We build plasma etch and deposition tools and need an RF generator to feed the chamber through a separate matching network.
Please design a water-cooled 13.56 MHz RF power generator for our equipment rack.

1. Volume: 600 a year. Factory cost: at most EUR 2,400.
2. Output: adjustable up to at least 1,200 W into 50 ohm, at 13.56 MHz ±7 kHz. Third harmonic at most −30 dBc.
3. It must survive plasma arcs and any load from open to short circuit.
4. Two units stand side by side in a 450 mm rack opening, 3U (133.35 mm) high. Depth is at most 520 mm over water fittings and mains plug, without cable bends.
5. Mass at most 9.5 kg, so that one person can lift it in. It rests on a shelf. We drill our front rack plate to suit at least four M4 threads in the unit.
6. Mains: 200 to 240 V, single phase, 15 A circuit. Detachable cord, at least 2 m, with a free end. A mains switch on the unit.
7. Cooling water: inhibited, 4 l/min, 15 to 35 °C, up to 5 bar, in 3/8 inch tube. A weeping hose connection must not wet the electronics.
8. Room air 5 to 40 °C. The unit may not blow air into the cleanroom.
9. Connections at the rear, all usable at once: type N for RF, 25-pin D-sub socket (our hood is 17 mm thick), three size 00 push-pull coaxial sockets (6.4 mm plugs) for exciter in, exciter out and pulse, and an M5 earth stud.
10. RF must stop without software when the case is opened, our interlock loop opens or the unit overheats.
11. No opening may let a 12 mm finger reach live parts. Earth stud to any panel: at most 0.1 ohm.
12. It must withstand 5 g shocks in transport.

# The design

**What 1,200 W asks for**

I size the output for 1,250 W. In 50 ohm that is √(1,250 × 50) = 250 V and 5 A rms. The mains input should stay near 2,000 W, or 10 A at 200 V, which a 15 A circuit carries. The water then takes at most 2,000 − 1,250 = 750 W. At 4 l/min, which carries 279 W per kelvin, it warms by 2.7 K. I size the water passage for 6 bar, a fifth above the tool's limit.

For shock I take the whole 8.4 kg at 5 g: 8.4 × 9.81 × 5 = 412 N.

**Two floors on one cold plate**

The big heat sources are the DC supply (127 x 250 mm) and the output transistors. The amplifier board is 162 mm long and the filter board 114 mm. In a row on one face they need 250 + 162 + 114 = 526 mm, but the mains plug leaves only about 484 mm for the case. Side by side, supply and boards need 127 + 164 = 291 mm, against 225 mm per unit.

So the cold plate lies across the case and is used on both faces. Supply, line filter, breaker and control board sit above it, and the RF stages hang below. The RF bay is 45 mm high, the plate 15 mm and the upper bay 69 mm. The case comes out at 197 x 432 x 133 mm.

The plate's lowest layer reaches all four walls. A 2 mm conductive gasket fills the 1.4 mm gap round it and closes the RF bay off from mains and control. Wires cross in three grommets.

**A water loop cut from sheet**

A channel milled in thick plate with a screwed lid needs a seal along some 1.3 m of passage, inside the case and above the RF boards. Drilled passages need a plug wherever a drill enters. I choose three brazed layers: a 3.04 mm brazing sheet with the loop cut right through it, between two 6061 plates. Cutting the loop by laser is quick and needs no tooling, which serves the cost aim.

The passage is 17 x 3.04 = 51.7 mm², so the water runs at about 1.3 m/s. The inner two of four passes run straight over the transistors. At 6 bar a 6 mm plate across 17 mm sees 0.6 × 17² / (2 × 6²) = 2.4 MPa, and even annealed 6061 yields only at about 55 MPa.

The water enters through a port block brazed under the plate. Its two bosses stand through the rear wall, 1 mm proud, so the O-rings of the fittings lie outside the case, where a weeping one can drip. A rubber ring in the gap round each boss keeps the drip from creeping back in. The 25 mm fittings stand 26 mm apart, so they are tightened with a hexagon key through their bore.

**Two transistors that switch**

A linear stage at about 60% efficiency would draw 1,250 / 0.6 = 2,080 W, or 42 A at 50 V, and lose some 830 W. I use a switching class E push-pull pair instead. I estimate 310 W of loss, still to be tested. If most of it falls in the transistors, one rated for 190 W can't take it; two that share it evenly see at most 155 W each.

At 190 W, the 34 x 9.8 mm flange over 6 mm of aluminium costs 190 × 0.006 / (167 × 0.000333) = 20.5 K. The transistors therefore bolt straight to the plate, on grease, through a window between the boards.

The output transformer has a one-turn primary of two brass tubes in ferrite sleeves, with four turns of PTFE wire threaded through them. It turns 50 ohm into 50 / 4² = 3.1 ohm. A series tank and a five-pole low-pass filter follow, with three air coils of 2.5 mm silvered copper wire. A coupler on the filter board measures forward and reflected power. A crystal sets the frequency.

Ferrites and coils don't touch the cold plate, and the case may not breathe. A 40 mm fan in a baffle stirs the shut-in air over them and along the plate.

**Walls that close round a finished core**

A folded tray would be the obvious chassis. But the port bosses reach 3.3 mm past the rear wall's inside, and the plate has only 1.4 mm free at the front, so it can't be lowered straight in. I use two L-shaped walls that slide on from front and rear, and two alike covers. All are laser cut and bent from 5052 sheet, which needs no dedicated tools at 600 a year.

The walls are 2.28 mm thick. An M3 countersink is 1.5 mm deep, so it leaves 0.8 mm of land; in the covers' 1.52 mm sheet it would leave a knife edge. Flush heads let two units stand close together. Powder coat is masked at laps, countersinks and earth points, so that the joints conduct.

Four aluminium lugs carry the plate from the end walls. If one takes half the shock, its M3 screw sees 206 / 5.03 = 41 MPa in shear. In class 8.8 it yields at about 0.58 × 640 = 370 MPa.

**What we buy**

The DC supply (50 V, 36 A), line filter, two-pole 15 A breaker, mains inlet and plug, connectors, fan, switches and thermostat are catalogue parts. Developing a supply of our own for 600 units a year would work against the cost aim.

**Order of assembly**

1. Pin and braze the cold plate with its port block, then age, skim, tap, nickel and leak-test it.
2. Fit gasket, grommets, thermostat and lugs, with the lug bolts loose.
3. Hang the amplifier and driver boards, clamp and solder the transistors, then add baffle and filter board and thread the secondary.
4. Screw on supply and line filter.
5. Slide on the rear wall with its connectors, then the front wall. Join them and tighten the lug bolts.
6. Press the rubber rings in round the bosses, screw in the water fittings, tune and calibrate, close the covers and plug on the cord.

**Check against the brief**

- Cost: not costed; parts and labour must be added up against EUR 2,400 before release. The laser-cut water loop, bent sheet and bought supply serve it.
- Output power, frequency and third harmonic: to be tested. The transformer's leakage depends on how the secondary is dressed, so each unit is tuned by spreading or squeezing its tank coil.
- Arcs and mismatch: not met yet, with tests to come, and the weakest point. I estimate 178 to 205 V at the drains in the worst arc, on 200 V transistors, so there is little margin at best, and at worst they are 5 V past breakdown. They must give way to a type whose breakdown voltage stands well clear of 205 V; its flange, loss and drive have to be worked out, and it may cost more. In a lasting mismatch the hardware trips alone could let a transistor lose an estimated 276 W. The control firmware, which is not part of this design, must fold back to 190 W.
- Rack: width met, as two units take 394 of 450 mm; depth met, with 468 of 520 mm over the plug's screw. Height: to be tested. It is 133.1 mm with paint, and bowed covers or sheet tolerances can use up the 0.2 mm left. Their sum must be worked out and the case lowered to suit, and the buyer must say whether the shelf takes any of the 133.35 mm.
- Mass: met, at about 8.4 of 9.5 kg. Rack plate: met, with six M4 threads.
- Mains: to be tested. With a supply that doesn't correct its power factor, at about 0.6, the unit would draw 2,000 / (200 × 0.6) = 17 A. Ours is bought with a factor of 0.98, which makes 10.2 A. Cord: met, 2.3 m against 2 m. The breaker is the mains switch.
- Water: sized for 6 bar, with the leak test to come. The fittings take 3/8 inch tube. Weeping hose connections: to be tested. Both O-rings lie outside the wall, but only by 1 mm, and water could creep in through an open gap round each boss. A rubber ring of 2 mm cord fills the 1.5 mm gap, squeezed by 2 − 1.5 = 0.5 mm. With the boss 0.3 mm off centre, 2 − 1.8 = 0.2 mm of squeeze is left on the wide side.
- Room air: no vents, so met. Temperatures at 40 °C, with 35 °C water, are to be tested. Water at 15 °C can bring dew onto the cold plate, so the buyer must be asked for the room's dew point.
- Rear connections: to be tested, as they fit only narrowly. The coaxial sockets are 12 mm from the D-sub's centreline, and plug and hood need 11.7 mm. The mains cord must be bent outward past the earth stud.
- Stopping the RF: to be tested. Two cover switches, the 60 °C thermostat and the host's loop lie in series with a relay. There is no flow switch, so lost water shows only as heat. Whether the thermostat, 78 mm from the nearer transistor, then opens in time must be worked out; if it doesn't, a flow switch has to go in. Nor is there a mains contactor: mains parts under the top cover stay live until the breaker is off, and those ahead of the breaker until the cord is pulled. The top cover needs a warning label for this, which isn't in the model yet.
- Finger: met with the plug on. With it off, the inlet's blades stand bare, and the line filter could leave them charged to √2 × 240 = 339 V. The filter is therefore bought with a built-in bleed resistor. Its 1 MΩ across at most 0.47 µF brings them down to 60 V in 0.47 × ln(339 / 60) = 0.8 s. The supply's own input capacitors add to the charge, so the time is to be tested with the supply connected. The type N socket's mouth is 8.6 mm wide; the water fittings' are 9.6 mm and lead only to water. Earth bond: to be tested.
- Shock: the lug screws are sized for it; the whole unit is to be tested.

**Transistors for the worst arc**

The model that follows still has the 200 V transistors. They hold up its release until their successor is settled.

design.py (build123d, millimetres) builds the pieces and their assembly, and ends with product, the parts list, where each made piece names the folder of its shop programs. Its other words: bodies: what moves as one, the first standing still; joins: how the copies of a body hold; joints: a tree, each at 0 in the pose drawn; holds_by: the pair that keeps a setting, or hand, or load; order: each copy with the way it comes from, and how far; show: about six seconds of the product at work; yearly: how many are made in a year; spec: the ratings, loads, sizes and flows of such a product; harnesses: wires and cables with their ends, holds and runs, cut to length. Part 1 of 2:

FILE: design.py
"""Water-cooled 13.56 MHz RF generator, 1250 W. Mains and control lie above the cold plate, the RF stages hang under it."""
from build123d import *


def grid(at, dx, dy):
    return sorted({(at[0] + i * dx / 2, at[1] + j * dy / 2) for i in (-1, 1) for j in (-1, 1)})


# Case
W, L, H = 197, 432, 133
WALL, WALL_R = 2.28, 2.3
SHEET, SHEET_R = 1.52, 1.6
REAR = L - WALL
COVER_PLAY, COVER_SLIT = 0.3, 2
COVER_LIP = 17
END_LIP, SIDE_LIP = 142, 376
COVER_SCREW_Z, COVER_SCREW_X = 10, 50
COVER_SCREW_Y = (-166, 0, 166)  # from the middle
FRONT_TAB_Z, REAR_TAB_Z, TAB_SLIT = 39, 56, 2.4
TAB, TAB_SCREW_Y, TAB_SCREW_Z = 23, 14, (66, 118)
RACK_NUTS = [(x, z) for x in (-80, 88) for z in (41, 112)] + [(-77, 32), (77, 32)]
CSK_HOLE, CSK_D, WASHER = 3.7, 6.72, 0.5
M3_CLEAR, M4_CLEAR, M3_CLINCH, M4_CLINCH = 3.4, 4.5, 4.2, 5.4

# Rear panel, as (x, z)
N_JACK, N_THREAD = (76, 36), 15.88  # type N, 5/8-24 UNEF
BREAKER, BREAKER_HOLES, BREAKER_W, BREAKER_DEPTH = (59, 88.5), 44, 57, 47
HANDLE_UP, HANDLE_SWING, HANDLE_BOSS = 6.5, 60, 20
INLET, INLET_SIZE, INLET_HOLES, INLET_PROUD = (7, 88), 30, (18, 46), 4  # EN 175301-803 form A
PLUG_LENGTH, GLAND_OUT, GLAND_DROP = 30, 18, 37
EARTH = (12, 13)
DSUB, DSUB_SCREWS, UNC4 = (-29, 81), 47.04, 2.84  # D-sub 25, 4-40 jack screws
JACKS = [(-41, DSUB[1] + 17 * k) for k in (-1, 0, 1)]  # NIM-CAMAC push-pull, size 00: the 6.4 plugs clear a D-sub hood of 17
JACK_THREAD, JACK_BARREL = 7, 4.5
LAMPS = [(-62, z) for _, z in JACKS[::2]]
PORT_X, PORT_Z, PORT_PITCH = -29, 37, 26
PORT_SEAL = 1.15  # groove depth for a 1.5 cord
BOSS_D, BOSS_L, PORT_CHAMFER = 19, 4.5, 14  # the ports stand through the wall, so that their seals lie outside the case
BOSS_GAP, BOSS_CORD = 1.5, 2  # a rubber ring closes the gap between boss and wall
PORTS = [PORT_X + PORT_PITCH / 2, PORT_X - PORT_PITCH / 2]
PIPE, PIPE_PITCH, PIPE_DRILL = 13.16, 1.337, 11.8

# Cold plate
PLATE_W, PLATE_L, PLATE_T, CHANNEL_T = 170, 368, 6, 3.04
PLATE_Z, PLATE_STOCK, SKIM_Y, PLATE_CORNER = 47, 6.35, (35, 373), 35
LAND_Z = PLATE_Z + PLATE_T - PLATE_STOCK  # the ends of the underside stay as rolled
RIM_GAP, GASKET_W, GASKET_T = 1.4, 5, 2
BULKHEAD = (W - 2 * (WALL + RIM_GAP), L - 2 * (WALL + RIM_GAP))
WIRE_WAYS, WIRE_WAY_HOLE = [(-43, 18.5), (8, 18.5), (-80, 387)], 20  # DC, drive, coupler
PIN_D, PIN_L, PIN_HOLE = 5, 12, 5.1
STACK_PINS, BLOCK_PINS = [(0, 45), (70, 385)], [(PORT_X, y) for y in (405, 421)]
THERMOSTAT, THERMOSTAT_H = (72, 47), 12
DECK_Z = PLATE_Z + 2 * PLATE_T + CHANNEL_T
CHANNEL_W, CHANNEL_PITCH, CHANNEL_R = 17, 38, 14
BLOCK_W, BLOCK_L, BLOCK_H, BLOCK_Y = 56, 57, 2 * (LAND_Z - PORT_Z), L + 1
BORE, BORE_DEPTH, RISER, RISER_IN, PIPE_DEPTH, PIPE_DRILL_DEPTH = 9, 51, 8.5, 46, 13, 18
RISER_Y = BLOCK_Y - RISER_IN
LUG_W, LUG_L, LUG_H, LUG_Z, LUG_HOLES, LUG_TAP, LUG_DRILL = 12, 30, 19, 32, (15, 25), 7, 9
FRONT_LUGS, REAR_LUGS = (-63, 63), (-77, 30)

# On the cold plate, as (x, y)
SUPPLY, SUPPLY_SIZE, SUPPLY_HOLES = (-19, 195), (127, 250, 41), (114, 284)
LINE_FILTER, LINE_FILTER_SIZE, LINE_FILTER_HOLES = (71, 240), (45, 50, 29), 61
EAR, BUSHING, TAB_PITCH, STRIP, DC_STUDS = 2, 5, 20, (106, 14, 14), (-42, -22)
SIGNAL_TIES, MAINS_TIES = [(-6, y) for y in (305, 200, 95)], [(LINE_FILTER[0], y) for y in (325, 110)]
EARTH_POINTS = [(16, 388), (-76, 350), (79, 345), (55, 42)]  # one screw each for inlet, case, line filter and supply
BOND_STUD = (345, 105)  # (y, z) on the left side

# Under the cold plate, as (x, y) seen from below
PCB = 1.6
AMP_W, AMP_Y = 164, (60, 222)
AMP_SCREWS = [(s * x, y) for s in (-1, 1) for x, y in ((76, 66), (76, 142), (76, 216), (38, 90), (38, 160), (38, 216))]
FET_Y, FET_FLANGE, FET_HOLES = 104, (34, 9.8), 27.9  # SOT502A flange
FETS = [(s * CHANNEL_PITCH / 2, FET_Y) for s in (-1, 1)]
FET_SCREWS = [(x + s * FET_HOLES / 2, y) for x, y in FETS for s in (-1, 1)]
FET_WINDOW, INPUT_JACK, SMA_H = (74, 11), (2.5, 66), 8
DRIVER_W, DRIVER_Y, DRIVER_SCREWS = 66, (50, FET_Y - FET_WINDOW[1] / 2), [(-28, 55), (28, 55), (0, 88.5)]
STRAP_W, STRAP_L, STRAP_T = 7.4, 15, 0.46
TERMINALS, TERMINAL_H = [(-SUPPLY[0] - x, 72) for x in DC_STUDS], 10
TUBE_D, TUBE_WALL, TUBE_L, TUBE_X, TUBE_Y, TUBE_UP = 12, 0.8, 62, 14, 160, 14.5
FERRITE_D, FERRITE_BORE, FERRITE_L = 25.9, 12.8, 28.6  # as fired, the bore strays by 0.25
FERRITE_UP = TUBE_UP + (FERRITE_BORE - TUBE_D) / 2 - 0.05  # the sleeves hang on the tubes, bedded in silicone
BRASS, BRASS_R, END_W, END_H, END_FOOT, END_Y = 0.91, 1, 24, 24, 8, 30
WINDING_LANES = [(-1.5, -1.5), (-1.5, 1.5), (1.5, -1.5), (1.5, 1.5)]  # the four turns of the secondary, off the axis of a tube
BAFFLE_W, BAFFLE_H, BAFFLE_Y, BAFFLE_FOOT, BAFFLE_SCREW = 168, 44, 236, (30, 16), (76, 10)
FAN, FAN_T, FAN_HOLES, FAN_UP = 40, 10, 32, 22.5
GROMMET, GROMMET_HOLE = (32, 18), 14
BOTTOM_SWITCH, BOTTOM_SWITCH_X, SWITCH_HOLES = (28, 16, 10.3), 56, [(-11.1, 5.15), (11.1, -5.15)]
LEVER_UP = 4  # the lever of a cover switch as the cover presses it, 1 past its click
FILTER_W, FILTER_Y, SPACER = 164, (256, 370), 6
FILTER_SCREWS = grid((0, 313), 152, 102) + [(38, 338)]
RF_IN, RF_OUT, TERMINAL_HOLE = grid((54, 290), 16, 0), grid((-66, 290), 16, 0), 2.3  # live, ground
COIL_WIRE, COIL_D, COIL_PITCH, COIL_TURNS, COIL_LEG, COIL_UP = 2.5, 23, 4, 7.5, 18.5, 15  # 0.72 uH
COILS, COIL_HOLE = [Pos(24, 300) * Rot(0, 0, 180), Pos(-20, 279) * Rot(0, 0, 90), Pos(-20, 316)], 2.9  # tank, filter, filter
COIL_L = COIL_PITCH * COIL_TURNS
COIL_FEET = [tuple((p * Pos(s * COIL_D / 2, s * COIL_L / 2)).position)[:2] for p in COILS for s in (-1, 1)]

# Control board, as (x, z)
CONTROL_X, CONTROL_Z, STANDOFF = (-92, -12), (54, 120), 8
TOP_SWITCH, TOP_SWITCH_X, CONTROL_EAR = (20, 10, 6.4), -79, (26, 8)
CONTROL_SCREWS, DRIVE_JACK = [(-84, 72), (-84, 103)], (-17.5, 109)
PANEL_GAP = STANDOFF - WALL

UP = (Align.CENTER, Align.CENTER, Align.MIN)
DOWN = (Align.CENTER, Align.CENTER, Align.MAX)
FLIP = Rot(0, 180, 0)


def on_front(x, z):
    """A place on the outside of the case, with z pointing out; likewise on_rear and on_side."""
    return Pos(x, 0, z) * Rot(90, 0, 0)


def on_rear(x, z, out=0):
    return Pos(x, L + out, z) * Rot(0, 0, 180) * Rot(90, 0, 0)


def on_side(side, y, z):
    return Pos(side * W / 2, y, z) * Rot(0, side * 90, 0)


def cover_screws(on_end, side):
    rows = (COVER_SCREW_Z, H - COVER_SCREW_Z)
    return [on_end(s * COVER_SCREW_X, z) for s in (-1, 1) for z in rows] + [on_side(side, L / 2 + y, z) for y in COVER_SCREW_Y for z in rows]


FRONT_SEAM = [on_side(-1, TAB_SCREW_Y, z) for z in TAB_SCREW_Z]
REAR_SEAM = [on_side(1, L - TAB_SCREW_Y, z) for z in TAB_SCREW_Z]
FRONT_LUG_SCREWS = [on_front(x, LUG_Z) for x in FRONT_LUGS]
REAR_LUG_SCREWS = [on_rear(x, LUG_Z) for x in REAR_LUGS]
INLET_SCREWS = [on_rear(*p) for p in grid(INLET, *INLET_HOLES)]
FRONT_SINKS = cover_screws(on_front, 1) + REAR_SEAM + FRONT_LUG_SCREWS
REAR_SINKS = cover_screws(on_rear, -1) + FRONT_SEAM + REAR_LUG_SCREWS + INLET_SCREWS
COVER_SCREWS = sorted(cover_screws(on_front, 1) + cover_screws(on_rear, -1), key=lambda p: p.position.Z > H / 2)
LUGS = [Pos(x, WALL, LAND_Z) for x in FRONT_LUGS] + [Pos(x, REAR, LAND_Z) * Rot(0, 0, 180) for x in REAR_LUGS]
LUG_BOLTS = [tuple((lug * Pos(0, y)).position)[:2] for lug in LUGS for y in LUG_HOLES]
BAFFLE_SCREWS = grid((0, BAFFLE_Y + BAFFLE_SCREW[1]), 2 * BAFFLE_SCREW[0], 0)
RF_TAPS = [(-x, y) for x, y in AMP_SCREWS + DRIVER_SCREWS + FET_SCREWS + BAFFLE_SCREWS + FILTER_SCREWS]
DECK_TAPS = grid(SUPPLY, *SUPPLY_HOLES) + grid(LINE_FILTER, 0, LINE_FILTER_HOLES) + EARTH_POINTS
STRAPS = [Pos(*p) * Rot(0, 0, turn) for p, turn in zip(FET_SCREWS, (180, -90, -90, 0))]
TOP_SWITCH_Z = H - SHEET - LEVER_UP - TOP_SWITCH[1] / 2
BOTTOM_SWITCH_UP = PLATE_Z - SHEET - LEVER_UP - BOTTOM_SWITCH[1] / 2


# ---------------------------------------------------------------- sheet pieces
def flange(t, r, leg, width):
    """A bend and its leg: the sheet lies on z = 0 toward -x, the leg's outside is x = 0."""
    with BuildPart() as part:
        with BuildSketch(Plane.XZ):
            with Locations((-r - t, r + t)):
                Circle(r + t)
                Circle(r, mode=Mode.SUBTRACT)
                Rectangle(r + t, r + t, align=(Align.MIN, Align.MAX), mode=Mode.INTERSECT)
            with Locations((0, r + t)):
                Rectangle(t, leg - r - t, align=(Align.MAX, Align.MIN))
        extrude(amount=width / 2, both=True)
    return part.part


def make_cover():
    """Its corners lie on the walls' edges, its four lips drop inside them."""
    inset, bend = WALL + COVER_PLAY, SHEET + SHEET_R
    with BuildPart() as cover:
        with BuildSketch():
            RectangleRounded(W, L, 3)
        extrude(amount=SHEET)
        for turn, half, width in ((0, W / 2, SIDE_LIP), (180, W / 2, SIDE_LIP), (90, L / 2, END_LIP), (270, L / 2, END_LIP)):
            edge = Rot(0, 0, turn) * Pos(half - inset, 0)
            with BuildSketch(edge * Pos(-bend, 0)):
                Rectangle(10, width + COVER_SLIT, align=(Align.MIN, Align.CENTER))
                with Locations(*grid((4, 0), 0, width + COVER_SLIT)):
                    SlotOverall(11, COVER_SLIT)
            extrude(amount=SHEET, mode=Mode.SUBTRACT)
            add(edge * flange(SHEET, SHEET_R, COVER_LIP, width))
        with Locations(*[Pos(0, -L / 2) * p for p in COVER_SCREWS[:10]]):
            Hole(M3_CLINCH / 2, 5)
    return cover.part


def wall_blank(tab_z):
    """An end panel with one long side, and a tab that tucks inside the other wall's side."""
    high, bend = H - 2 * SHEET, WALL + WALL_R
    tab_x = -W / 2 + WALL
    with BuildPart() as wall:
        with BuildSketch(Plane.XZ):
            with Locations((tab_x + bend, SHEET)):
                Rectangle(W - WALL - 2 * bend, high, align=Align.MIN)
                Rectangle(bend - 0.3, tab_z - TAB_SLIT - SHEET, align=(Align.MAX, Align.MIN))
            with Locations((tab_x + bend - 2, tab_z - TAB_SLIT / 2)):
                SlotOverall(7, TAB_SLIT, mode=Mode.SUBTRACT)
        extrude(amount=-WALL)
        add(Pos(W / 2, 0, H / 2) * Rot(-90, 0, 0) * flange(WALL, WALL_R, L, high))
        add(Pos(tab_x, 0, (tab_z + H - SHEET) / 2) * Rot(-90, 0, 180) * flange(WALL, WALL_R, TAB, H - SHEET - tab_z))
    return wall.part


def make_front_wall():
    with BuildPart() as wall:
        add(wall_blank(FRONT_TAB_Z))
        with Locations(*FRONT_SINKS):
            CounterSinkHole(CSK_HOLE / 2, CSK_D / 2, WALL, 90)
        with Locations(*FRONT_SEAM):
            Hole(M3_CLINCH / 2, 5)
        with Locations(*[on_front(*p) for p in RACK_NUTS]):
            Hole(M4_CLINCH / 2, WALL)
    return wall.part


def d_shape(long, wide, r):
    """The outline of an upright D-sub shell."""
    with BuildSketch() as shape:
        Trapezoid(long, wide, 80, rotation=90)
        fillet(shape.vertices(), r)
    return shape.sketch


def make_rear_wall():
    rounds = [([(BREAKER[0], BREAKER[1] + HANDLE_UP)], HANDLE_BOSS + 1), (grid(BREAKER, BREAKER_HOLES, BREAKER_HOLES), M3_CLEAR),
              ([EARTH], 5), (grid(DSUB, 0, DSUB_SCREWS), 3.2), (JACKS, JACK_THREAD + 0.4), (LAMPS, 5.5),
              ([(x, PORT_Z) for x in PORTS], BOSS_D + 2 * BOSS_GAP), (CONTROL_SCREWS, M3_CLINCH)]
    with BuildPart() as wall:
        add(Pos(0, L) * Rot(0, 0, 180) * wall_blank(REAR_TAB_Z))
        with Locations(*REAR_SINKS):
            CounterSinkHole(CSK_HOLE / 2, CSK_D / 2, WALL, 90)
        with Locations(*REAR_SEAM):
            Hole(M3_CLINCH / 2, 5)
        with Locations(on_side(-1, *BOND_STUD)):
            Hole(4 / 2, WALL)
        for places, d in rounds:
            with Locations(*[on_rear(*p) for p in places]):
                Hole(d / 2, WALL)
        with BuildSketch(on_rear(*N_JACK)):
            Circle(8.1)
            with Locations((0, 7.2)):  # the flat keeps the jack from turning
                Rectangle(16, 2, align=(Align.CENTER, Align.MIN), mode=Mode.SUBTRACT)
        with BuildSketch(on_rear(*INLET)):
            RectangleRounded(INLET_SIZE + 0.8, INLET_SIZE + 0.8, 2)
        with BuildSketch(on_rear(*DSUB)):
            add(d_shape(41.8, 10.2, 3))  # passes the plug's shell
        extrude(amount=-WALL, mode=Mode.SUBTRACT)
    return wall.part


def make_baffle():
    """Stands between amplifier and filter and carries fan and cover switch; the air comes back round its ends"""
    bend, (foot_w, foot_l) = SHEET + SHEET_R, BAFFLE_FOOT
    with BuildPart() as baffle:
        with BuildSketch(Plane.XZ) as face:
            with Locations((0, bend)):
                Rectangle(BAFFLE_W, BAFFLE_H - bend, align=(Align.CENTER, Align.MIN))
                Rectangle(BAFFLE_W - 2 * foot_w - 4, bend - 0.5, align=(Align.CENTER, Align.MAX))
            fillet(face.vertices().group_by(Axis.Y)[-1], 3)
            with Locations((0, FAN_UP)):
                Circle(FAN / 2 - 2.5, mode=Mode.SUBTRACT)
                with GridLocations(FAN_HOLES, FAN_HOLES, 2, 2):
                    Circle(M3_CLINCH / 2, mode=Mode.SUBTRACT)
            with Locations((BOTTOM_SWITCH_X, BOTTOM_SWITCH_UP)), Locations(*SWITCH_HOLES):
                Circle(M3_CLINCH / 2, mode=Mode.SUBTRACT)
            with Locations(GROMMET):
                Circle(GROMMET_HOLE / 2, mode=Mode.SUBTRACT)
        extrude(amount=-SHEET)
        for side in (-1, 1):
            add(Plane((side * (BAFFLE_W - foot_w) / 2, 0, 0), (0, 0, -1), (0, 1, 0)) * flange(SHEET, SHEET_R, foot_l, foot_w))
        with Locations(*[(x, y - BAFFLE_Y) for x, y in BAFFLE_SCREWS]):
            Hole(M3_CLEAR / 2 + 0.1)
    return baffle.part


def end_plate(tubes):
    """A transformer end plate, with a foot that is soldered to the board"""
    width = END_W + 2 * TUBE_X * (tubes - 1)
    with BuildPart() as plate:
        with BuildSketch():
            with Locations((0, BRASS_R)):
                Rectangle(width, END_FOOT - BRASS - BRASS_R, align=(Align.CENTER, Align.MIN))
        extrude(amount=BRASS)
        add(Pos(0, -BRASS) * Rot(0, 0, -90) * flange(BRASS, BRASS_R, END_H, width))
        with Locations(on_front(0, TUBE_UP)), GridLocations(2 * TUBE_X, 0, tubes, 1):
            Hole(TUBE_D / 2 + 0.1, 2)
    return plate.part


def make_drain_plate():
    return end_plate(1)


def make_bridge_plate():
    return end_plate(2)


def make_source_strap():
    """Clamped on a transistor's flange and soldered to the board's ground"""
    with BuildPart() as strap:
        with BuildSketch():
            with Locations(((STRAP_L - STRAP_W) / 2, 0)):
                RectangleRounded(STRAP_L, STRAP_W, 1)
        extrude(amount=STRAP_T)
        Hole(M3_CLEAR / 2)
    return strap.part


# ---------------------------------------------------------------- cold plate
def plate_blank(t):
    """Two pins set the three layers to each other for brazing. The cut corner clears a wire way."""
    with BuildPart() as plate:
        with BuildSketch() as outline:
            with Locations((0, L / 2)):
                Rectangle(PLATE_W, PLATE_L)
            corners = outline.vertices().sort_by(Axis((0, 0, 0), (-1, 1, 0)))
            fillet(corners[:3], 3)
            chamfer(outline.vertices().sort_by_distance(corners[3])[0], PLATE_CORNER)
        extrude(amount=t)
        with Locations(*STACK_PINS):
            Hole(PIN_HOLE / 2)
    return plate.part


def bulkhead_outline(grow=0):
    """The notch passes the front wall's tab."""
    with BuildSketch() as outline:
        with Locations((0, L / 2)):
            RectangleRounded(BULKHEAD[0] + 2 * grow, BULKHEAD[1] + 2 * grow, 2 + grow)
        with Locations((-W / 2, 0)):
            Rectangle(2 * (2 * WALL + RIM_GAP), 2 * (TAB + RIM_GAP), mode=Mode.SUBTRACT)
    return outline.sketch


def make_rf_plate():
    """The lowest layer reaches the walls and shuts the RF bay off from mains and control. Its skimmed face is z = 0."""
    with BuildPart() as plate:
        with BuildSketch(Plane.XY.offset(PLATE_T)):
            add(bulkhead_outline())
        extrude(amount=-PLATE_STOCK)
        with Locations((0, sum(SKIM_Y) / 2)):
            Box(W, SKIM_Y[1] - SKIM_Y[0], 1, align=DOWN, mode=Mode.SUBTRACT)
        for places, d in ((RF_TAPS, 3), (LUG_BOLTS + [THERMOSTAT], 4), (STACK_PINS + BLOCK_PINS, PIN_HOLE),
                          ([(x, RISER_Y) for x in PORTS], BORE), (WIRE_WAYS, WIRE_WAY_HOLE)):
            with Locations(*places):
                Hole(d / 2)
    return plate.part


def make_rim_gasket():
    with BuildPart() as gasket:
        with BuildSketch():
            add(bulkhead_outline(GASKET_T))
            add(bulkhead_outline(), mode=Mode.SUBTRACT)
        extrude(amount=GASKET_W)
    return gasket.part


def make_braze_pin():
    with BuildPart() as pin:
        Cylinder(PIN_D / 2, PIN_L, align=DOWN)
    return pin.part


def make_channel_plate():
    """Four passes of water; the inner two run over the transistors."""
    inner, outer, front = CHANNEL_PITCH / 2, CHANNEL_PITCH * 1.5, 72  # the front turns stay behind the supply's screws
    cross, back = RISER_Y - 27, RISER_Y - 55
    with BuildPart() as plate:
        add(plate_blank(CHANNEL_T))
        with BuildSketch():
            with BuildLine():
                FilletPolyline((PORTS[0], RISER_Y), (PORTS[0], cross), (outer, cross), (outer, front), (inner, front), (inner, back), (-inner, back),
                               (-inner, front), (-outer, front), (-outer, cross), (PORTS[1], RISER_Y), radius=CHANNEL_R)
                offset(amount=CHANNEL_W / 2)
            make_face()
        extrude(amount=CHANNEL_T, both=True, mode=Mode.SUBTRACT)
        for places, d in ((RF_TAPS, 3), (DECK_TAPS + [THERMOSTAT], 4)):  # tapped with the outer layers, after brazing
            with Locations(*places):
                Hole(d / 2)
    return plate.part


def make_supply_plate():
    with BuildPart() as plate:
        add(plate_blank(PLATE_T))
        with Locations(*DECK_TAPS):
            Hole(4 / 2)
    return plate.part


def drilled(d, depth):
    """The room of a blind hole with a 118 degree point, from z = 0 down."""
    with BuildPart() as hole:
        with BuildSketch(Plane.XZ):
            Polygon((0, 0), (0, -depth - 0.3 * d), (d / 2, -depth), (d / 2, 0), align=None)
        revolve()
    return hole.part


def make_port_block():
    """The origin lies between the ports, on their face."""
    with BuildPart() as block:
        with Locations((0, -BOSS_L)):
            Box(BLOCK_W, BLOCK_L - BOSS_L, BLOCK_H, align=(Align.CENTER, Align.MAX, Align.CENTER))
        with Locations(*[(0, y - BLOCK_Y, BLOCK_H / 2) for _, y in BLOCK_PINS]):
            add(drilled(PIN_HOLE, PIN_L - PLATE_STOCK), mode=Mode.SUBTRACT)
        for x in (-PORT_PITCH / 2, PORT_PITCH / 2):
            port = Pos(x, 0) * Rot(-90, 0, 0)
            with Locations(port):
                Cylinder(BOSS_D / 2, BOSS_L, align=DOWN)
                CounterSinkHole(PIPE / 2, PORT_CHAMFER / 2, PIPE_DEPTH, 118)
            add([port * drilled(PIPE_DRILL, PIPE_DRILL_DEPTH), port * drilled(BORE, BORE_DEPTH)], mode=Mode.SUBTRACT)
            add(Pos(x, -RISER_IN, BLOCK_H / 2) * drilled(RISER, BLOCK_H / 2), mode=Mode.SUBTRACT)
    return block.part


def make_lug():
    """Carries the cold plate from an end wall. The origin lies on the edge between its two seats."""
    with BuildPart() as lug:
        Box(LUG_W, LUG_L, LUG_H, align=(Align.CENTER, Align.MIN, Align.MAX))
        with Locations(*[(0, y) for y in LUG_HOLES]):
            Hole(M4_CLEAR / 2)
        with Locations(on_front(0, LUG_Z - LAND_Z)):
            Hole(3 / 2, LUG_TAP)
        add(on_front(0, LUG_Z - LAND_Z) * drilled(2.5, LUG_DRILL), mode=Mode.SUBTRACT)
    return lug.part


# ---------------------------------------------------------------- boards and magnetics
def bare_board(xs, ys, screws):
    with BuildPart() as board:
        with BuildSketch():
            with Locations((xs[0], ys[0])):
                RectangleRounded(xs[1] - xs[0], ys[1] - ys[0], 2, align=Align.MIN)
        extrude(amount=PCB)
        with Locations(*screws):
            Hole(M3_CLEAR / 2)
    return board.part


def make_amplifier_board():
    with BuildPart() as board:
        add(bare_board((-AMP_W / 2, AMP_W / 2), AMP_Y, AMP_SCREWS))
        with BuildSketch(Pos(0, FET_Y)):
            RectangleRounded(*FET_WINDOW, 1)
            Rectangle(DRIVER_W + 2, FET_Y, align=(Align.CENTER, Align.MAX))
        extrude(amount=PCB, mode=Mode.SUBTRACT)
    return board.part


def make_driver_board():
    return bare_board((-DRIVER_W / 2, DRIVER_W / 2), DRIVER_Y, DRIVER_SCREWS)


def make_filter_board():
    with BuildPart() as board:
        add(bare_board((-FILTER_W / 2, FILTER_W / 2), FILTER_Y, FILTER_SCREWS))
        with Locations(*COIL_FEET):
            Hole(COIL_HOLE / 2)
        with Locations(*RF_IN, *RF_OUT):
            Hole(TERMINAL_HOLE / 2)
    return board.part


def make_control_board():
    with BuildPart() as board:
        add(bare_board(CONTROL_X, (CONTROL_Z[0], CONTROL_Z[1] + CONTROL_EAR[1]), CONTROL_SCREWS))
        with BuildSketch(Pos(CONTROL_X[0] + CONTROL_EAR[0], CONTROL_Z[1])):  # leaves an ear for the cover switch
            RectangleRounded(W, H, 2, align=Align.MIN)
        extrude(amount=PCB, mode=Mode.SUBTRACT)
        with Locations(*JACKS, DRIVE_JACK):
            Hole(1.5 / 2)
            with GridLocations(5.08, 5.08, 2, 2):
                Hole(1.7 / 2)
    return board.part


def ring(outside, bore, length):
    with BuildPart() as part:
        Cylinder(outside / 2, length, align=UP)
        Hole(bore / 2)
    return part.part


def make_primary_tube():
    return ring(TUBE_D, TUBE_D - 2 * TUBE_WALL, TUBE_L)


def make_filter_coil():
    """Its axis lies along y and its legs point down. The open turns are drawn as the ring that they fill"""
    with BuildPart() as coil:
        with BuildSketch():
            with Locations((COIL_D / 2, 0)):
                SlotCenterToCenter(COIL_L, COIL_WIRE + 0.1, rotation=90)
        revolve(axis=Axis.Y)
        with Locations((COIL_D / 2, COIL_L / 2), (-COIL_D / 2, -COIL_L / 2)):
            Cylinder(COIL_WIRE / 2, COIL_LEG, align=DOWN)
    return coil.part


# ---------------------------------------------------------------- bought units
def make_supply():
    wide, long, high = SUPPLY_SIZE
    with BuildPart() as unit:
        Box(wide, SUPPLY_HOLES[1] + 10, EAR, align=UP)
        with GridLocations(*SUPPLY_HOLES, 2, 2):
            Hole(M4_CLEAR / 2)
        Box(wide, long, high, align=UP)
    return unit.part


def make_supply_terminals():
    """The two mains clamps are left out"""
    with BuildPart() as strip:
        Box(*STRIP, align=DOWN)
        with Locations(*[(x, 0) for x in DC_STUDS]):
            Hole(4 / 2, 10)
        with Locations((sum(DC_STUDS) / 2, 0)), GridLocations(DC_STUDS[1] - DC_STUDS[0], 0, 3, 1):
            Box(2, STRIP[1], 6, align=UP)
    return strip.part


def make_line_filter_terminals():
    """The 6.3 tabs in the bushings are left out"""
    with BuildPart() as bushing:
        with BuildSketch():
            SlotOverall(34, 12)
        extrude(amount=1)
        with GridLocations(TAB_PITCH, 0, 2, 1):
            Cylinder(4.5, BUSHING, align=UP)
    return bushing.part


def make_line_filter():
    with BuildPart() as unit:
        with BuildSketch():
            SlotCenterToCenter(LINE_FILTER_HOLES, 11, rotation=90)
        extrude(amount=1)
        with GridLocations(0, LINE_FILTER_HOLES, 1, 2):
            Hole(M4_CLEAR / 2)
        with BuildSketch():
            RectangleRounded(*LINE_FILTER_SIZE[:2], 3)
        extrude(amount=LINE_FILTER_SIZE[2])
    return unit.part


HANDLE_W, HANDLE_T, HANDLE_L, HANDLE_HUB = 9, 5, 23, 7


def make_breaker():
    """Its face is z = 0, which is also the handle's axis. Its tabs and threaded inserts are left out"""
    with BuildPart() as unit:
        Box(BREAKER_W, 51, BREAKER_DEPTH, align=DOWN)
        with GridLocations(BREAKER_HOLES, BREAKER_HOLES, 2, 2):
            Hole(3 / 2, 7)
        with Locations((0, HANDLE_UP)):
            Cylinder(HANDLE_BOSS / 2, WALL + 1, align=UP)
            Cylinder(HANDLE_HUB + 0.1, HANDLE_W + 0.2, rotation=(0, 90, 0), mode=Mode.SUBTRACT)
    return unit.part


def make_breaker_handle():
    with BuildPart() as handle:
        Box(HANDLE_W, HANDLE_T, HANDLE_L, align=UP)
        fillet(handle.edges().group_by(Axis.Z)[-1], 1.2)
        Cylinder(HANDLE_HUB, HANDLE_W, rotation=(0, 90, 0))
    return handle.part


def blades(play):
    """The earth blade, lowest, is wider and longer: the plug goes on one way only, and earth meets first."""
    with BuildPart() as part:
        with PolarLocations(9, 3, angular_range=270):
            Box(0.8 + play, 4.8 + play, 11 + play, align=UP)
        with PolarLocations(9, 1, start_angle=270):
            Box(0.8 + play, 6.3 + play, 13 + play, align=UP)
    return part.part


def make_mains_inlet():
    """Blades and nuts are brass, and solder tags stand behind"""
    with BuildPart() as inlet:
        Box(INLET_SIZE, 54, 7, align=DOWN)
        with GridLocations(*INLET_HOLES, 2, 2):
            Hole(3 / 2)
        with BuildSketch():
            RectangleRounded(INLET_SIZE, INLET_SIZE, 2.5)
        extrude(amount=WALL + INLET_PROUD)
        add(Pos(0, 0, WALL + INLET_PROUD) * blades(0))
        with Locations((0, 0, WALL + INLET_PROUD)):
            Hole(3 / 2, 8)
    return inlet.part


def make_mains_plug():
    with BuildPart() as plug:
        with BuildSketch():
            RectangleRounded(INLET_SIZE - 1, INLET_SIZE - 1, 2.5)
        extrude(amount=PLUG_LENGTH)
        fillet(plug.edges().group_by(Axis.Z)[-1], 1.5)
        gland = Plane((0, -GLAND_DROP, GLAND_OUT), z_dir=(0, 1, 0))
        with BuildSketch(gland):
            Circle(8)
        extrude(amount=GLAND_DROP - 10)
        with BuildSketch(gland):
            RegularPolygon(8.5, 6, major_radius=False)
        extrude(amount=5)
        add(blades(0.2), mode=Mode.SUBTRACT)
        Hole(M3_CLEAR / 2)
    return plug.part


N_TAIL = 22


def make_n_jack():
    with BuildPart() as jack:
        with BuildSketch(Plane.XZ):
            Polygon((0, -N_TAIL), (4, -N_TAIL), (4, -10), (7, -10), (7, -3), (10, -3), (10, 0), (N_THREAD / 2, 0),
                    (N_THREAD / 2, 18.5), (6.9, 18.5), (6.9, 20), (4.3, 20), (4.05, 10.8), (1.5, 10.8), (1.5, 16), (0.8, 16), (0.8, 10.8), (0, 10.8), align=None)
        revolve()
        with Locations((0, 8)):
            Box(16, 2, 20, align=UP, mode=Mode.SUBTRACT)
    return jack.part


def make_user_port():
    """Its flange's face is z = 0; the pins in the board are left out"""
    with BuildPart() as port:
        Box(12.5, 53, PANEL_GAP, align=DOWN)
        with GridLocations(0, DSUB_SCREWS, 1, 2):
            Hole(UNC4 / 2)
        with BuildSketch():
            add(d_shape(39.1, 7.9, 2.3))
        extrude(amount=6)
        for x, count in ((1.42, 13), (-1.42, 12)):
            with Locations((x, 0, 6)), GridLocations(0, 2.77, 1, count):
                Hole(0.55, 5)
    return port.part


def make_coax_jack():
    """The legs in the board are left out"""
    with BuildPart() as jack:
        Box(8, 8, PANEL_GAP, align=DOWN)
        Cylinder(JACK_THREAD / 2, JACK_BARREL, align=UP)
        with Locations((0, 0, JACK_BARREL)):
            Hole(5 / 2, 8)
        with Locations((0, 0, JACK_BARREL - 8)):
            add(ring(2.6, 0.7, 4))
    return jack.part


def make_lamp():
    with BuildPart() as lamp:
        Cylinder(2.5, 8.6, align=UP)
        fillet(lamp.edges().sort_by(Axis.Z)[-1], 2.2)
        Cylinder(2.9, 1, align=UP)
    return lamp.part


def make_water_fitting():
    """Takes 3/8 inch tube and is tightened with an 8 mm key; z = 0 is the port's face."""
    with BuildPart() as fitting:
        with BuildSketch(Plane.XZ) as section:
            Polygon((4, -10), (PIPE / 2, -10), (PIPE / 2, PORT_SEAL), (8.5, PORT_SEAL), (8.5, 0),
                    (12.5, 0), (12.5, 15), (7, 27), (4.8, 27), (4.8, 8), (4, 8), align=None)
            fillet(section.vertices().group_by(Axis.X)[-1], 2)
        revolve()
        with BuildSketch(Plane.XY.offset(2)):
            RegularPolygon(4.05, 6, major_radius=False)
        extrude(amount=6, mode=Mode.SUBTRACT)
    return fitting.part


def make_earth_cap():
    """Pushes over the stud's end."""
    with BuildPart() as cap:
        Cylinder(8, 22, align=UP)
        fillet(cap.edges().sort_by(Axis.Z)[-1], 3)
        with Locations(FLIP):
            CounterBoreHole(4.7 / 2, 6, 10, 20.5)
    return cap.part


def make_transistor():
    with BuildPart() as fet:
        Box(*FET_FLANGE, PCB, align=UP)
        with GridLocations(FET_HOLES, 0, 2, 1):
            Hole(3.3 / 2)
        with Locations((0, 0, PCB)):
            Box(20, 9.4, 2.8, align=UP)
            Box(12.7, 20, 0.15, align=UP)  # gate and drain tabs
    return fet.part


def make_fan():
    """Rotor and frame are drawn as one"""
    with BuildPart() as fan:
        with BuildSketch():
            RectangleRounded(FAN, FAN, 3)
            Circle(FAN / 2 - 1.5, mode=Mode.SUBTRACT)
            Circle(10)
            with PolarLocations(14, 7):
                Rectangle(10.5, 1.2, rotation=20)
        extrude(amount=FAN_T)
        with GridLocations(FAN_HOLES, FAN_HOLES, 2, 2):
            Hole(M3_CLEAR / 2)
    return fan.part


def grommet(hole, panel):
    with BuildPart() as part:
        Cylinder(hole / 2, panel, align=UP)
        with Locations((0, 0, -1.5), (0, 0, panel)):
            Cylinder(hole / 2 + 1.5, 1.5, align=UP)
        Hole(hole / 2 - 1.5)
    return part.part


def cover_switch(long, high, thick, holes=()):
    """It lies on its side, with its lever toward +y. The lever is drawn pressed, the button and the terminals are left out"""
    with BuildPart() as switch:
        with BuildSketch():
            RectangleRounded(long, high, 1.5)
            for at in holes:
                with Locations(at):
                    Circle(3.2 / 2, mode=Mode.SUBTRACT)
        extrude(amount=thick)
        with BuildSketch(Pos(0, high / 2, thick / 2)):
            Polygon((2 - long / 2, 0), (4 - long / 2, 0), (long / 2 - 3, LEVER_UP - 0.4), (long / 2, LEVER_UP - 0.4),
                    (long / 2, LEVER_UP), (long / 2 - 3, LEVER_UP), align=None)
        extrude(amount=2, both=True)
    return switch.part


def make_thermostat():
    """Its two 4.8 tabs are left out"""
    with BuildPart() as unit:
        add(hexagon(17, 4, shank=(4, 6)))
        Cylinder(8, THERMOSTAT_H, align=UP)
    return unit.part


def make_tie_mount():
    with BuildPart() as mount:
        Box(13, 13, 1.5, align=UP)
        Box(6, 9, 5, align=UP)
        with Locations((0, 0, 1.5)):
            Box(6, 5, 2, align=UP, mode=Mode.SUBTRACT)
    return mount.part


# ---------------------------------------------------------------- fasteners
def pan_screw(d, length):
    head, high = {3: (5.6, 2.4), 4: (8, 3.1)}[d]
    with BuildPart() as screw:
        Cylinder(head / 2, high, align=UP)
        fillet(screw.edges().sort_by(Axis.Z)[-1], high / 2)
        Cylinder(d / 2, length, align=DOWN)
        with Locations((0, 0, high)), PolarLocations(0, 2, angular_range=180):
            Box(d, d / 4, high / 2, align=DOWN, mode=Mode.SUBTRACT)
    return screw.part


def cap_screw(d, length):
    with BuildPart() as screw:
        Cylinder(0.75 * d + 0.5, d, align=UP)
        Cylinder(d / 2, length, align=DOWN)
        with BuildSketch(Plane.XY.offset(d)):
            RegularPolygon(d / 4 + 0.5, 6, major_radius=False)
        extrude(amount=-d / 2, mode=Mode.SUBTRACT)
    return screw.part


def sunk_screw(length):
    with BuildPart() as screw:
        Cone(1.5, CSK_D / 2, CSK_D / 2 - 1.5, align=DOWN)
        Cylinder(1.5, length, align=DOWN)
        with BuildSketch():
            RegularPolygon(1, 6, major_radius=False)
        extrude(amount=-1.3, mode=Mode.SUBTRACT)
    return screw.part


def hexagon(flats, high, bore=0, shank=None):
    """A nut, or with a shank (d, length) a bolt or a jack screw."""
    with BuildPart() as part:
        with BuildSketch():
            RegularPolygon(flats / 2, 6, major_radius=False)
        extrude(amount=high)
        if bore:
            with Locations((0, 0, high)):
                Hole(bore / 2, high - 0.5 if shank else high)
        if shank:
            Cylinder(shank[0] / 2, shank[1], align=DOWN)
    return part.part


def clinch_nut(d):
    body, high, shank = {3: (6.3, 1.5, M3_CLINCH), 4: (7.9, 2, M4_CLINCH)}[d]
    with BuildPart() as nut:
        Cylinder(body / 2, high, align=UP)
        Cylinder(shank / 2, 0.9, align=DOWN)
        Hole(d / 2)
    return nut.part


# ---------------------------------------------------------------- places
UNDER = Pos(0, 0, PLATE_Z) * FLIP
AMP = UNDER * Pos(0, 0, PCB)
FILTER = UNDER * Pos(0, 0, SPACER + PCB)
ALONG_Y = Rot(-90, 0, 0)
BAFFLE = UNDER * Pos(0, BAFFLE_Y)
FAN_SCREWS = [BAFFLE * Pos(x, 0, z) * ALONG_Y for x, z in grid((0, FAN_UP), FAN_HOLES, FAN_HOLES)]
HANDLE = on_rear(BREAKER[0], BREAKER[1] + HANDLE_UP, -WALL)
SUPPLY_FRONT, SUPPLY_REAR, SUPPLY_TOP = SUPPLY[1] - SUPPLY_SIZE[1] / 2, SUPPLY[1] + SUPPLY_SIZE[1] / 2, DECK_Z + SUPPLY_SIZE[2]
STRIP_TOP = Pos(SUPPLY[0], SUPPLY_FRONT - STRIP[1] / 2, DECK_Z + EAR + STRIP[2])
BUSHINGS = [Pos(*LINE_FILTER, DECK_Z + 14) * Rot(turn, 0, 0) * Pos(0, 0, LINE_FILTER_SIZE[1] / 2) for turn in (-90, 90)]
FILTER_IN, FILTER_OUT = [(p * Pos(0, 0, BUSHING)).position for p in BUSHINGS]
DC_OUT = [STRIP_TOP * Pos(x, 0) for x in DC_STUDS]
INLET_TIE = Pos(BREAKER[0] - BREAKER_W / 2, REAR - BREAKER_DEPTH + 8, BREAKER[1] + 10) * Rot(0, -90, 0)
TIES = [Pos(*p, SUPPLY_TOP) for p in SIGNAL_TIES] + [Pos(*p, DECK_Z) for p in MAINS_TIES] + [INLET_TIE]
DC_IN = [AMP * Pos(x, y, TERMINAL_H) for x, y in TERMINALS]
RF_POSTS = [FILTER * Pos(x, y, TERMINAL_H) for x, y in RF_IN + RF_OUT]
DECK_SEATS = [Pos(x, y, DECK_Z + ear) for (x, y), ear in zip(DECK_TAPS, [EAR] * 4 + [1] * 2 + [0] * 4)]
BOND = on_side(-1, *BOND_STUD) * FLIP * Pos(0, 0, WALL)
SWITCH_SEAT = BAFFLE * Pos(BOTTOM_SWITCH_X, SHEET + BOTTOM_SWITCH[2], BOTTOM_SWITCH_UP) * Rot(90, 0, 0)
SWITCH_SCREWS = [SWITCH_SEAT * Pos(*p) for p in SWITCH_HOLES]

if __name__ == "__main__":
    cover, lug, tube, drain_plate, coil = make_cover(), make_lug(), make_primary_tube(), make_drain_plate(), make_filter_coil()
    case_screw, nut3, nut4, nut5 = sunk_screw(8), clinch_nut(3), clinch_nut(4), hexagon(8, 4.7, 5)
    m3x6, m3x8, m3x14, m4x8 = pan_screw(3, 6), pan_screw(3, 8), pan_screw(3, 14), pan_screw(4, 8)
    pin, strap, washer3, toothed4 = make_braze_pin(), make_source_strap(), ring(7, 3.2, WASHER), ring(8, 4.3, WASHER)
    assembly = Compound(children=[
        Pos(0, L / 2, 0) * cover,  # Cover-1
        Pos(0, L / 2, H) * FLIP * cover,  # Cover-2
        Location() * make_front_wall(),  # Front wall-1
        Location() * make_rear_wall(),  # Rear wall-1
        *[p * case_screw for p in COVER_SCREWS],  # Cover screw
        *[p * Pos(0, 0, -WALL - COVER_PLAY - SHEET) * FLIP * nut3 for p in COVER_SCREWS],  # Cover nut
        *[p * case_screw for p in FRONT_SEAM + REAR_SEAM],  # Seam screw
        *[p * Pos(0, 0, -2 * WALL) * FLIP * nut3 for p in FRONT_SEAM + REAR_SEAM],  # Seam nut
        *[on_front(*p) * Pos(0, 0, -WALL) * FLIP * nut4 for p in RACK_NUTS],  # Rack nut
        Pos(0, 0, PLATE_Z) * make_rf_plate(),  # RF plate-1
        Pos(0, 0, PLATE_Z + PLATE_T) * make_channel_plate(),  # Channel plate-1
        Pos(0, 0, DECK_Z - PLATE_T) * make_supply_plate(),  # Supply plate-1
        Pos(PORT_X, BLOCK_Y, PORT_Z) * make_port_block(),  # Port block-1
        *[Pos(*p, z) * pin for places, z in ((STACK_PINS, PLATE_Z + PIN_L), (BLOCK_PINS, PLATE_Z + PLATE_T)) for p in places],  # Braze pin
        Pos(0, 0, PLATE_Z + (PLATE_T - GASKET_W) / 2) * make_rim_gasket(),  # Rim gasket-1
        *[Pos(*p, LAND_Z) * grommet(WIRE_WAY_HOLE, PLATE_STOCK) for p in WIRE_WAYS],  # Bulkhead grommet
        Pos(*THERMOSTAT, PLATE_Z) * FLIP * make_thermostat(),  # Thermostat-1
        *[Pos(x, BLOCK_Y, PORT_Z) * ALONG_Y * make_water_fitting() for x in PORTS],  # Water fitting
        *[Pos(x, BLOCK_Y + PORT_SEAL / 2, PORT_Z) * ALONG_Y * Torus(7.75, 0.75) for x in PORTS],  # Port seal
        *[Pos(x, L - 0.65, PORT_Z) * ALONG_Y * Torus((BOSS_D + BOSS_CORD) / 2, BOSS_CORD / 2) for x in PORTS],  # Boss ring
        *[p * lug for p in LUGS],  # Lug
        *[Pos(x, y, LAND_Z - LUG_H) * FLIP * cap_screw(4, 25) for x, y in LUG_BOLTS],  # Lug bolt
        *[p * case_screw for p in FRONT_LUG_SCREWS + REAR_LUG_SCREWS],  # Lug screw
        UNDER * make_amplifier_board(),  # Amplifier board-1
        UNDER * make_driver_board(),  # Driver board-1
        *[AMP * Pos(*p) * washer3 for p in AMP_SCREWS + DRIVER_SCREWS],  # Amplifier washer
        *[AMP * Pos(*p, WASHER) * m3x8 for p in AMP_SCREWS + DRIVER_SCREWS],  # Amplifier screw
        *[UNDER * Pos(*p) * make_transistor() for p in FETS],  # RF transistor
        *[AMP * p * strap for p in STRAPS],  # Source strap
        *[AMP * Pos(*p, STRAP_T) * washer3 for p in FET_SCREWS],  # Transistor washer
        *[AMP * Pos(*p, STRAP_T + WASHER) * cap_screw(3, 8) for p in FET_SCREWS],  # Transistor screw
        *[p * Pos(0, 0, -TERMINAL_H) * ring(9, 4, TERMINAL_H) for p in DC_IN + RF_POSTS],  # Power terminal
        *[p * ring(9, 4.3, WASHER) for p in DC_OUT + DC_IN + RF_POSTS],  # Terminal washer
        *[p * Pos(0, 0, WASHER) * m4x8 for p in DC_OUT + DC_IN + RF_POSTS],  # Terminal screw
        *[AMP * Pos(x, TUBE_Y - TUBE_L / 2, TUBE_UP) * ALONG_Y * tube for x in (-TUBE_X, TUBE_X)],  # Primary tube
        *[AMP * Pos(x, TUBE_Y - y, FERRITE_UP) * ALONG_Y * ring(FERRITE_D, FERRITE_BORE, FERRITE_L) for x in (-TUBE_X, TUBE_X) for y in (0, FERRITE_L)],  # Ferrite sleeve
        *[AMP * Pos(x, TUBE_Y - END_Y) * Rot(0, 0, 180) * drain_plate for x in (-TUBE_X, TUBE_X)],  # Drain plate
        AMP * Pos(0, TUBE_Y + END_Y) * make_bridge_plate(),  # Bridge plate-1
        BAFFLE * make_baffle(),  # Baffle-1
        *[UNDER * Pos(x, y, SHEET) * m3x6 for x, y in BAFFLE_SCREWS],  # Baffle screw
        BAFFLE * Pos(GROMMET[0], 0, GROMMET[1]) * ALONG_Y * grommet(GROMMET_HOLE, SHEET),  # Grommet-1
        BAFFLE * Pos(0, SHEET, FAN_UP) * ALONG_Y * make_fan(),  # Fan-1
        *[p * FLIP * nut3 for p in FAN_SCREWS],  # Fan nut
        *[p * Pos(0, 0, SHEET + FAN_T) * m3x14 for p in FAN_SCREWS],  # Fan screw
        SWITCH_SEAT * cover_switch(*BOTTOM_SWITCH, SWITCH_HOLES),  # Bottom cover switch-1
        *[p * Pos(0, 0, BOTTOM_SWITCH[2] + SHEET) * nut3 for p in SWITCH_SCREWS],  # Switch nut
        *[p * FLIP * m3x14 for p in SWITCH_SCREWS],  # Switch screw
        FILTER * Pos(0, 0, -PCB) * make_filter_board(),  # Filter board-1
        *[FILTER * p * Pos(0, 0, COIL_UP) * coil for p in COILS],  # Filter coil
        *[UNDER * Pos(*p) * hexagon(5.5, SPACER, 3, (3, 6)) for p in FILTER_SCREWS],  # Spacer
        *[FILTER * Pos(*p) * m3x6 for p in FILTER_SCREWS],  # Filter screw
        Pos(*SUPPLY, DECK_Z) * make_supply(),  # DC supply-1
        Pos(*LINE_FILTER, DECK_Z) * make_line_filter(),  # Line filter-1
        STRIP_TOP * make_supply_terminals(),  # Supply terminals-1
        *[p * make_line_filter_terminals() for p in BUSHINGS],  # Line filter terminals
        *[p * toothed4 for p in DECK_SEATS + [BOND]],  # Bond washer
        *[p * Pos(0, 0, WASHER) * m4x8 for p in DECK_SEATS[:4]],  # Deck screw
        *[p * Pos(0, 0, WASHER) * pan_screw(4, 6) for p in DECK_SEATS[4:]],  # Bond screw
        BOND * Pos(0, 0, -WALL) * Cylinder(4 / 2, 10, align=UP),  # Bond stud-1
        BOND * Pos(0, 0, WASHER) * hexagon(7, 3.2, 4),  # Bond nut-1
        *[p * make_tie_mount() for p in TIES],  # Tie mount
        on_rear(*BREAKER, -WALL) * make_breaker(),  # Breaker-1
        HANDLE * Rot(HANDLE_SWING / 2, 0, 0) * make_breaker_handle(),  # Breaker handle-1
        *[on_rear(*p) * m3x8 for p in grid(BREAKER, BREAKER_HOLES, BREAKER_HOLES)],  # Breaker screw
        on_rear(*INLET, -WALL) * make_mains_inlet(),  # Mains inlet-1
        *[p * sunk_screw(10) for p in INLET_SCREWS],  # Inlet screw
        on_rear(*INLET, INLET_PROUD) * make_mains_plug(),  # Mains plug-1
        on_rear(*INLET, INLET_PROUD + PLUG_LENGTH) * pan_screw(3, 35),  # Plug screw-1
        on_rear(*N_JACK, -WALL) * make_n_jack(),  # N jack-1
        on_rear(*N_JACK) * ring(25, N_THREAD, 3.2),  # N jack nut-1
        on_rear(*EARTH, -WALL) * Cylinder(5 / 2, 25, align=UP),  # Earth stud-1
        on_rear(*EARTH) * ring(10, 5.3, 1),  # Earth washer-1
        *[on_rear(*EARTH, 1 + 4.7 * k) * nut5 for k in (0, 1)],  # Earth nut
        on_rear(*EARTH, 2.5) * make_earth_cap(),  # Earth cap-1
        Pos(0, L - STANDOFF) * Rot(90, 0, 0) * make_control_board(),  # Control board-1
        *[on_rear(*p) * FLIP * ring(M3_CLINCH, 3, STANDOFF) for p in CONTROL_SCREWS],  # Standoff
        *[on_rear(*p, -STANDOFF - PCB) * FLIP * cap_screw(3, 8) for p in CONTROL_SCREWS],  # Control screw
        Pos(TOP_SWITCH_X, L - STANDOFF - PCB, TOP_SWITCH_Z) * Rot(90, 0, 0) * cover_switch(*TOP_SWITCH),  # Top cover switch-1
        on_rear(*DSUB, -WALL) * make_user_port(),  # User port-1
        *[on_rear(*p) * hexagon(4.75, 4, UNC4, (UNC4, 6.5)) for p in grid(DSUB, 0, DSUB_SCREWS)],  # Jack screw
        *[on_rear(*p, -WALL) * make_coax_jack() for p in JACKS],  # Coax jack
        *[on_rear(*p) * ring(8.6, JACK_THREAD, 2) for p in JACKS],  # Coax nut
        *[on_rear(*p, -STANDOFF) * make_lamp() for p in LAMPS],  # Lamp
    ])


# ---------------------------------------------------------------- product
def copies(name, last, first=1):
    return [f"{name}-{k}" for k in range(first, last + 1)]


def put(names, way=None, travel=40):
    step = {"put": [names] if isinstance(names, str) else names}
    return step | {"from": way, "travel": travel} if way else step


def group(name, *steps):
    return {"group": name, "steps": list(steps)}


def each(name, places, first=1, sense=1):
    """Fasteners in the case's sides go in along their own axes: screws from outside, nuts (sense -1) from inside."""
    return [put(f"{name}-{k}", [sense * round(v) for v in p.z_axis.direction], 12) for k, p in enumerate(places, first)]


def joined(names, other, how):
    return [[name, other, how] for name in names]


def made(folder, material, finish):
    return {"folder": folder, "material": material, "finish": finish}


def bought(name, material, finish, grams, *threads):
    return {"bought": name, "material": material, "finish": finish, "grams": grams, "threads": list(threads)}


def thread(male, d, pitch, z0, z1, at=(0, 0)):
    return {"male": male, "d": d, "pitch": pitch, "from": [*at, z0], "to": [*at, z1]}


ABOVE, BELOW, AHEAD, BEHIND = [0, 0, 1], [0, 0, -1], [0, -1, 0], [0, 1, 0]
BLACK, AL_SHEET, AL_BAR = "#2b2c30 paint", "aluminium 5052-H32", "aluminium 6061-T6"
SUPPLY_NAME = "conduction-cooled power supply, 200-240 V AC in at a power factor of 0.98, programmable 5-50 V 36 A and 12 V 1 A out, with current limit and thermal cut-out"
LINE_FILTER_NAME = "mains EMI line filter 250 V 16 A, 6.3 tabs, at most 0.47 uF across the line, built-in 1 megohm bleed resistor"
BREAKER_NAME = "magnetic circuit breaker switch, 2 poles and a spare auxiliary, 250 V 15 A, toggle handle"


def end(on, by, at, out, **more):
    return {"on": on, "by": by, "at": at, "out": out, **more}


def tie(k, lift):
    return {"tie": f"Tie mount-{k}", "at": (TIES[k - 1] * Pos(0, 0, lift)).position, "along": -TIES[k - 1].y_axis.direction}


def mains(start, stop):
    return [[net, f"{start}.{k}", f"{stop}.{k}", f"AWG14 {colour} 600 V", 10] for k, (net, colour) in enumerate((("L", "brown"), ("N", "blue")), 1)]


def signals(start, stop, nets, colours, skip=0):
    return [[net, f"{start}.{skip + k}", f"{stop}.{k}", f"AWG24 {colour}", 0.3] for k, (net, colour) in enumerate(zip(nets.split(), colours.split()), 1)]


def post(k, out, **more):
    """A ring on a board's screw terminal. Rings lie under the washers and lift them by 1 mm"""
    return end(f"Power terminal-{k}", "ring M4", (DC_IN + RF_POSTS)[k - 1].position, out, row=BELOW, **more)

def earth(name, k, out, after, other, *way):
    """A protective earth wire from a screw of its own in the cold plate."""
    return {"name": name, "after": after, "ends": {"plate": end("Supply plate-1", "ring M4", [*EARTH_POINTS[k], DECK_Z], out, row=ABOVE), "unit": other},
            "runs": [["plate", *way, "unit"]], "wires": [["PE", "plate.1", "unit.1", "AWG14 green-yellow"]]}


def winding_turn(out, up):
    """Forward through one tube, and back through the other."""
    r, half = TUBE_X + out, TUBE_L / 2 + 3
    way = [(-r, half), (-r, 0), (-r, -half), (-0.7 * r, -half - 0.7 * r), (0, -half - r), (0.7 * r, -half - 0.7 * r)]
    return [(AMP * Pos(s * x, TUBE_Y + s * y, TUBE_UP + up)).position for s in (1, -1) for x, y in way]


WINDING = [p for lane in WINDING_LANES for p in winding_turn(*lane)][:-3]
LEADS = [[(BAFFLE * Pos(GROMMET[0] + s * 2, y, GROMMET[1])).position for y in (8, -8)] for s in (-1, 1)]
ACROSS, CORD = [1, 0, 0], 10
CORD_COIL = [(-4, 466, 18), (-60, 490, 5), (-158, 484, 5), (-255, 468, 14), (-335, 422, 5), (-350, 352, 5), (-300, 270, 16), (-225, 232, 16),
             (-158, 236, 14), (-118, 285, 8), (-120, 345, 5), (-158, 388, 5), (-227, 412, 5), (-285, 372, 5), (-298, 295, 5), (-225, 218, 5),
             (-156, 214, 5), (-108, 265, 5), (-106, 345, 25), (-122, 415, 70), (-152, 415, 115), (-188, 385, 143), (-235, 355, 128),
             (-282, 335, 86), (-312, 345, 36), (-295, 400, 20), (-250, 505, 5), (-172, 540, 5), (-90, 560, 5)]
HARNESSES = [
    {"name": "Secondary winding", "after": "Filter screw-1",  # threaded by hand; 5.5 A, and under 2 mT in the ferrite
     "ends": {"live": post(3, AHEAD), "ground": post(4, AHEAD)},
     "runs": [{"via": ["live", 1046, *LEADS[0], [6, 214, 31], *WINDING, *LEADS[1][::-1], "ground"], "dressed": True}],
     "wires": [["RF0>GND", "live.1", "ground.1", "AWG14 white PTFE 1000 V", 5.5]]},
    {"name": "Fan lead", "after": "Filter screw-1",
     "ends": {"fan": end("Fan-1", "lead", [-FAN / 2, BAFFLE_Y + 9, 12], [-1, 0, 0]), "filter": {"board": "Filter board-1", "ref": "J4"}},
     "runs": [["fan", 42, [-32, 252, 12], "filter"]], "wires": signals("fan", "filter", "+12V GND", "red black")},
    {"name": "Bottom interlock", "after": "Filter screw-1",
     "ends": {"switch": end("Bottom cover switch-1", "solder", (SWITCH_SEAT * Pos(BOTTOM_SWITCH[0] / 2, 2, BOTTOM_SWITCH[2] / 2)).position, [-1, 0, 0], row=ABOVE, pitch=5),
              "filter": {"board": "Filter board-1", "ref": "J5"}},
     "runs": [{"via": ["switch", 62, [-84, 256, 13], "filter"], "cover": "twisted"}], "wires": signals("switch", "filter", "LOOP1 LOOP2", "orange orange")},
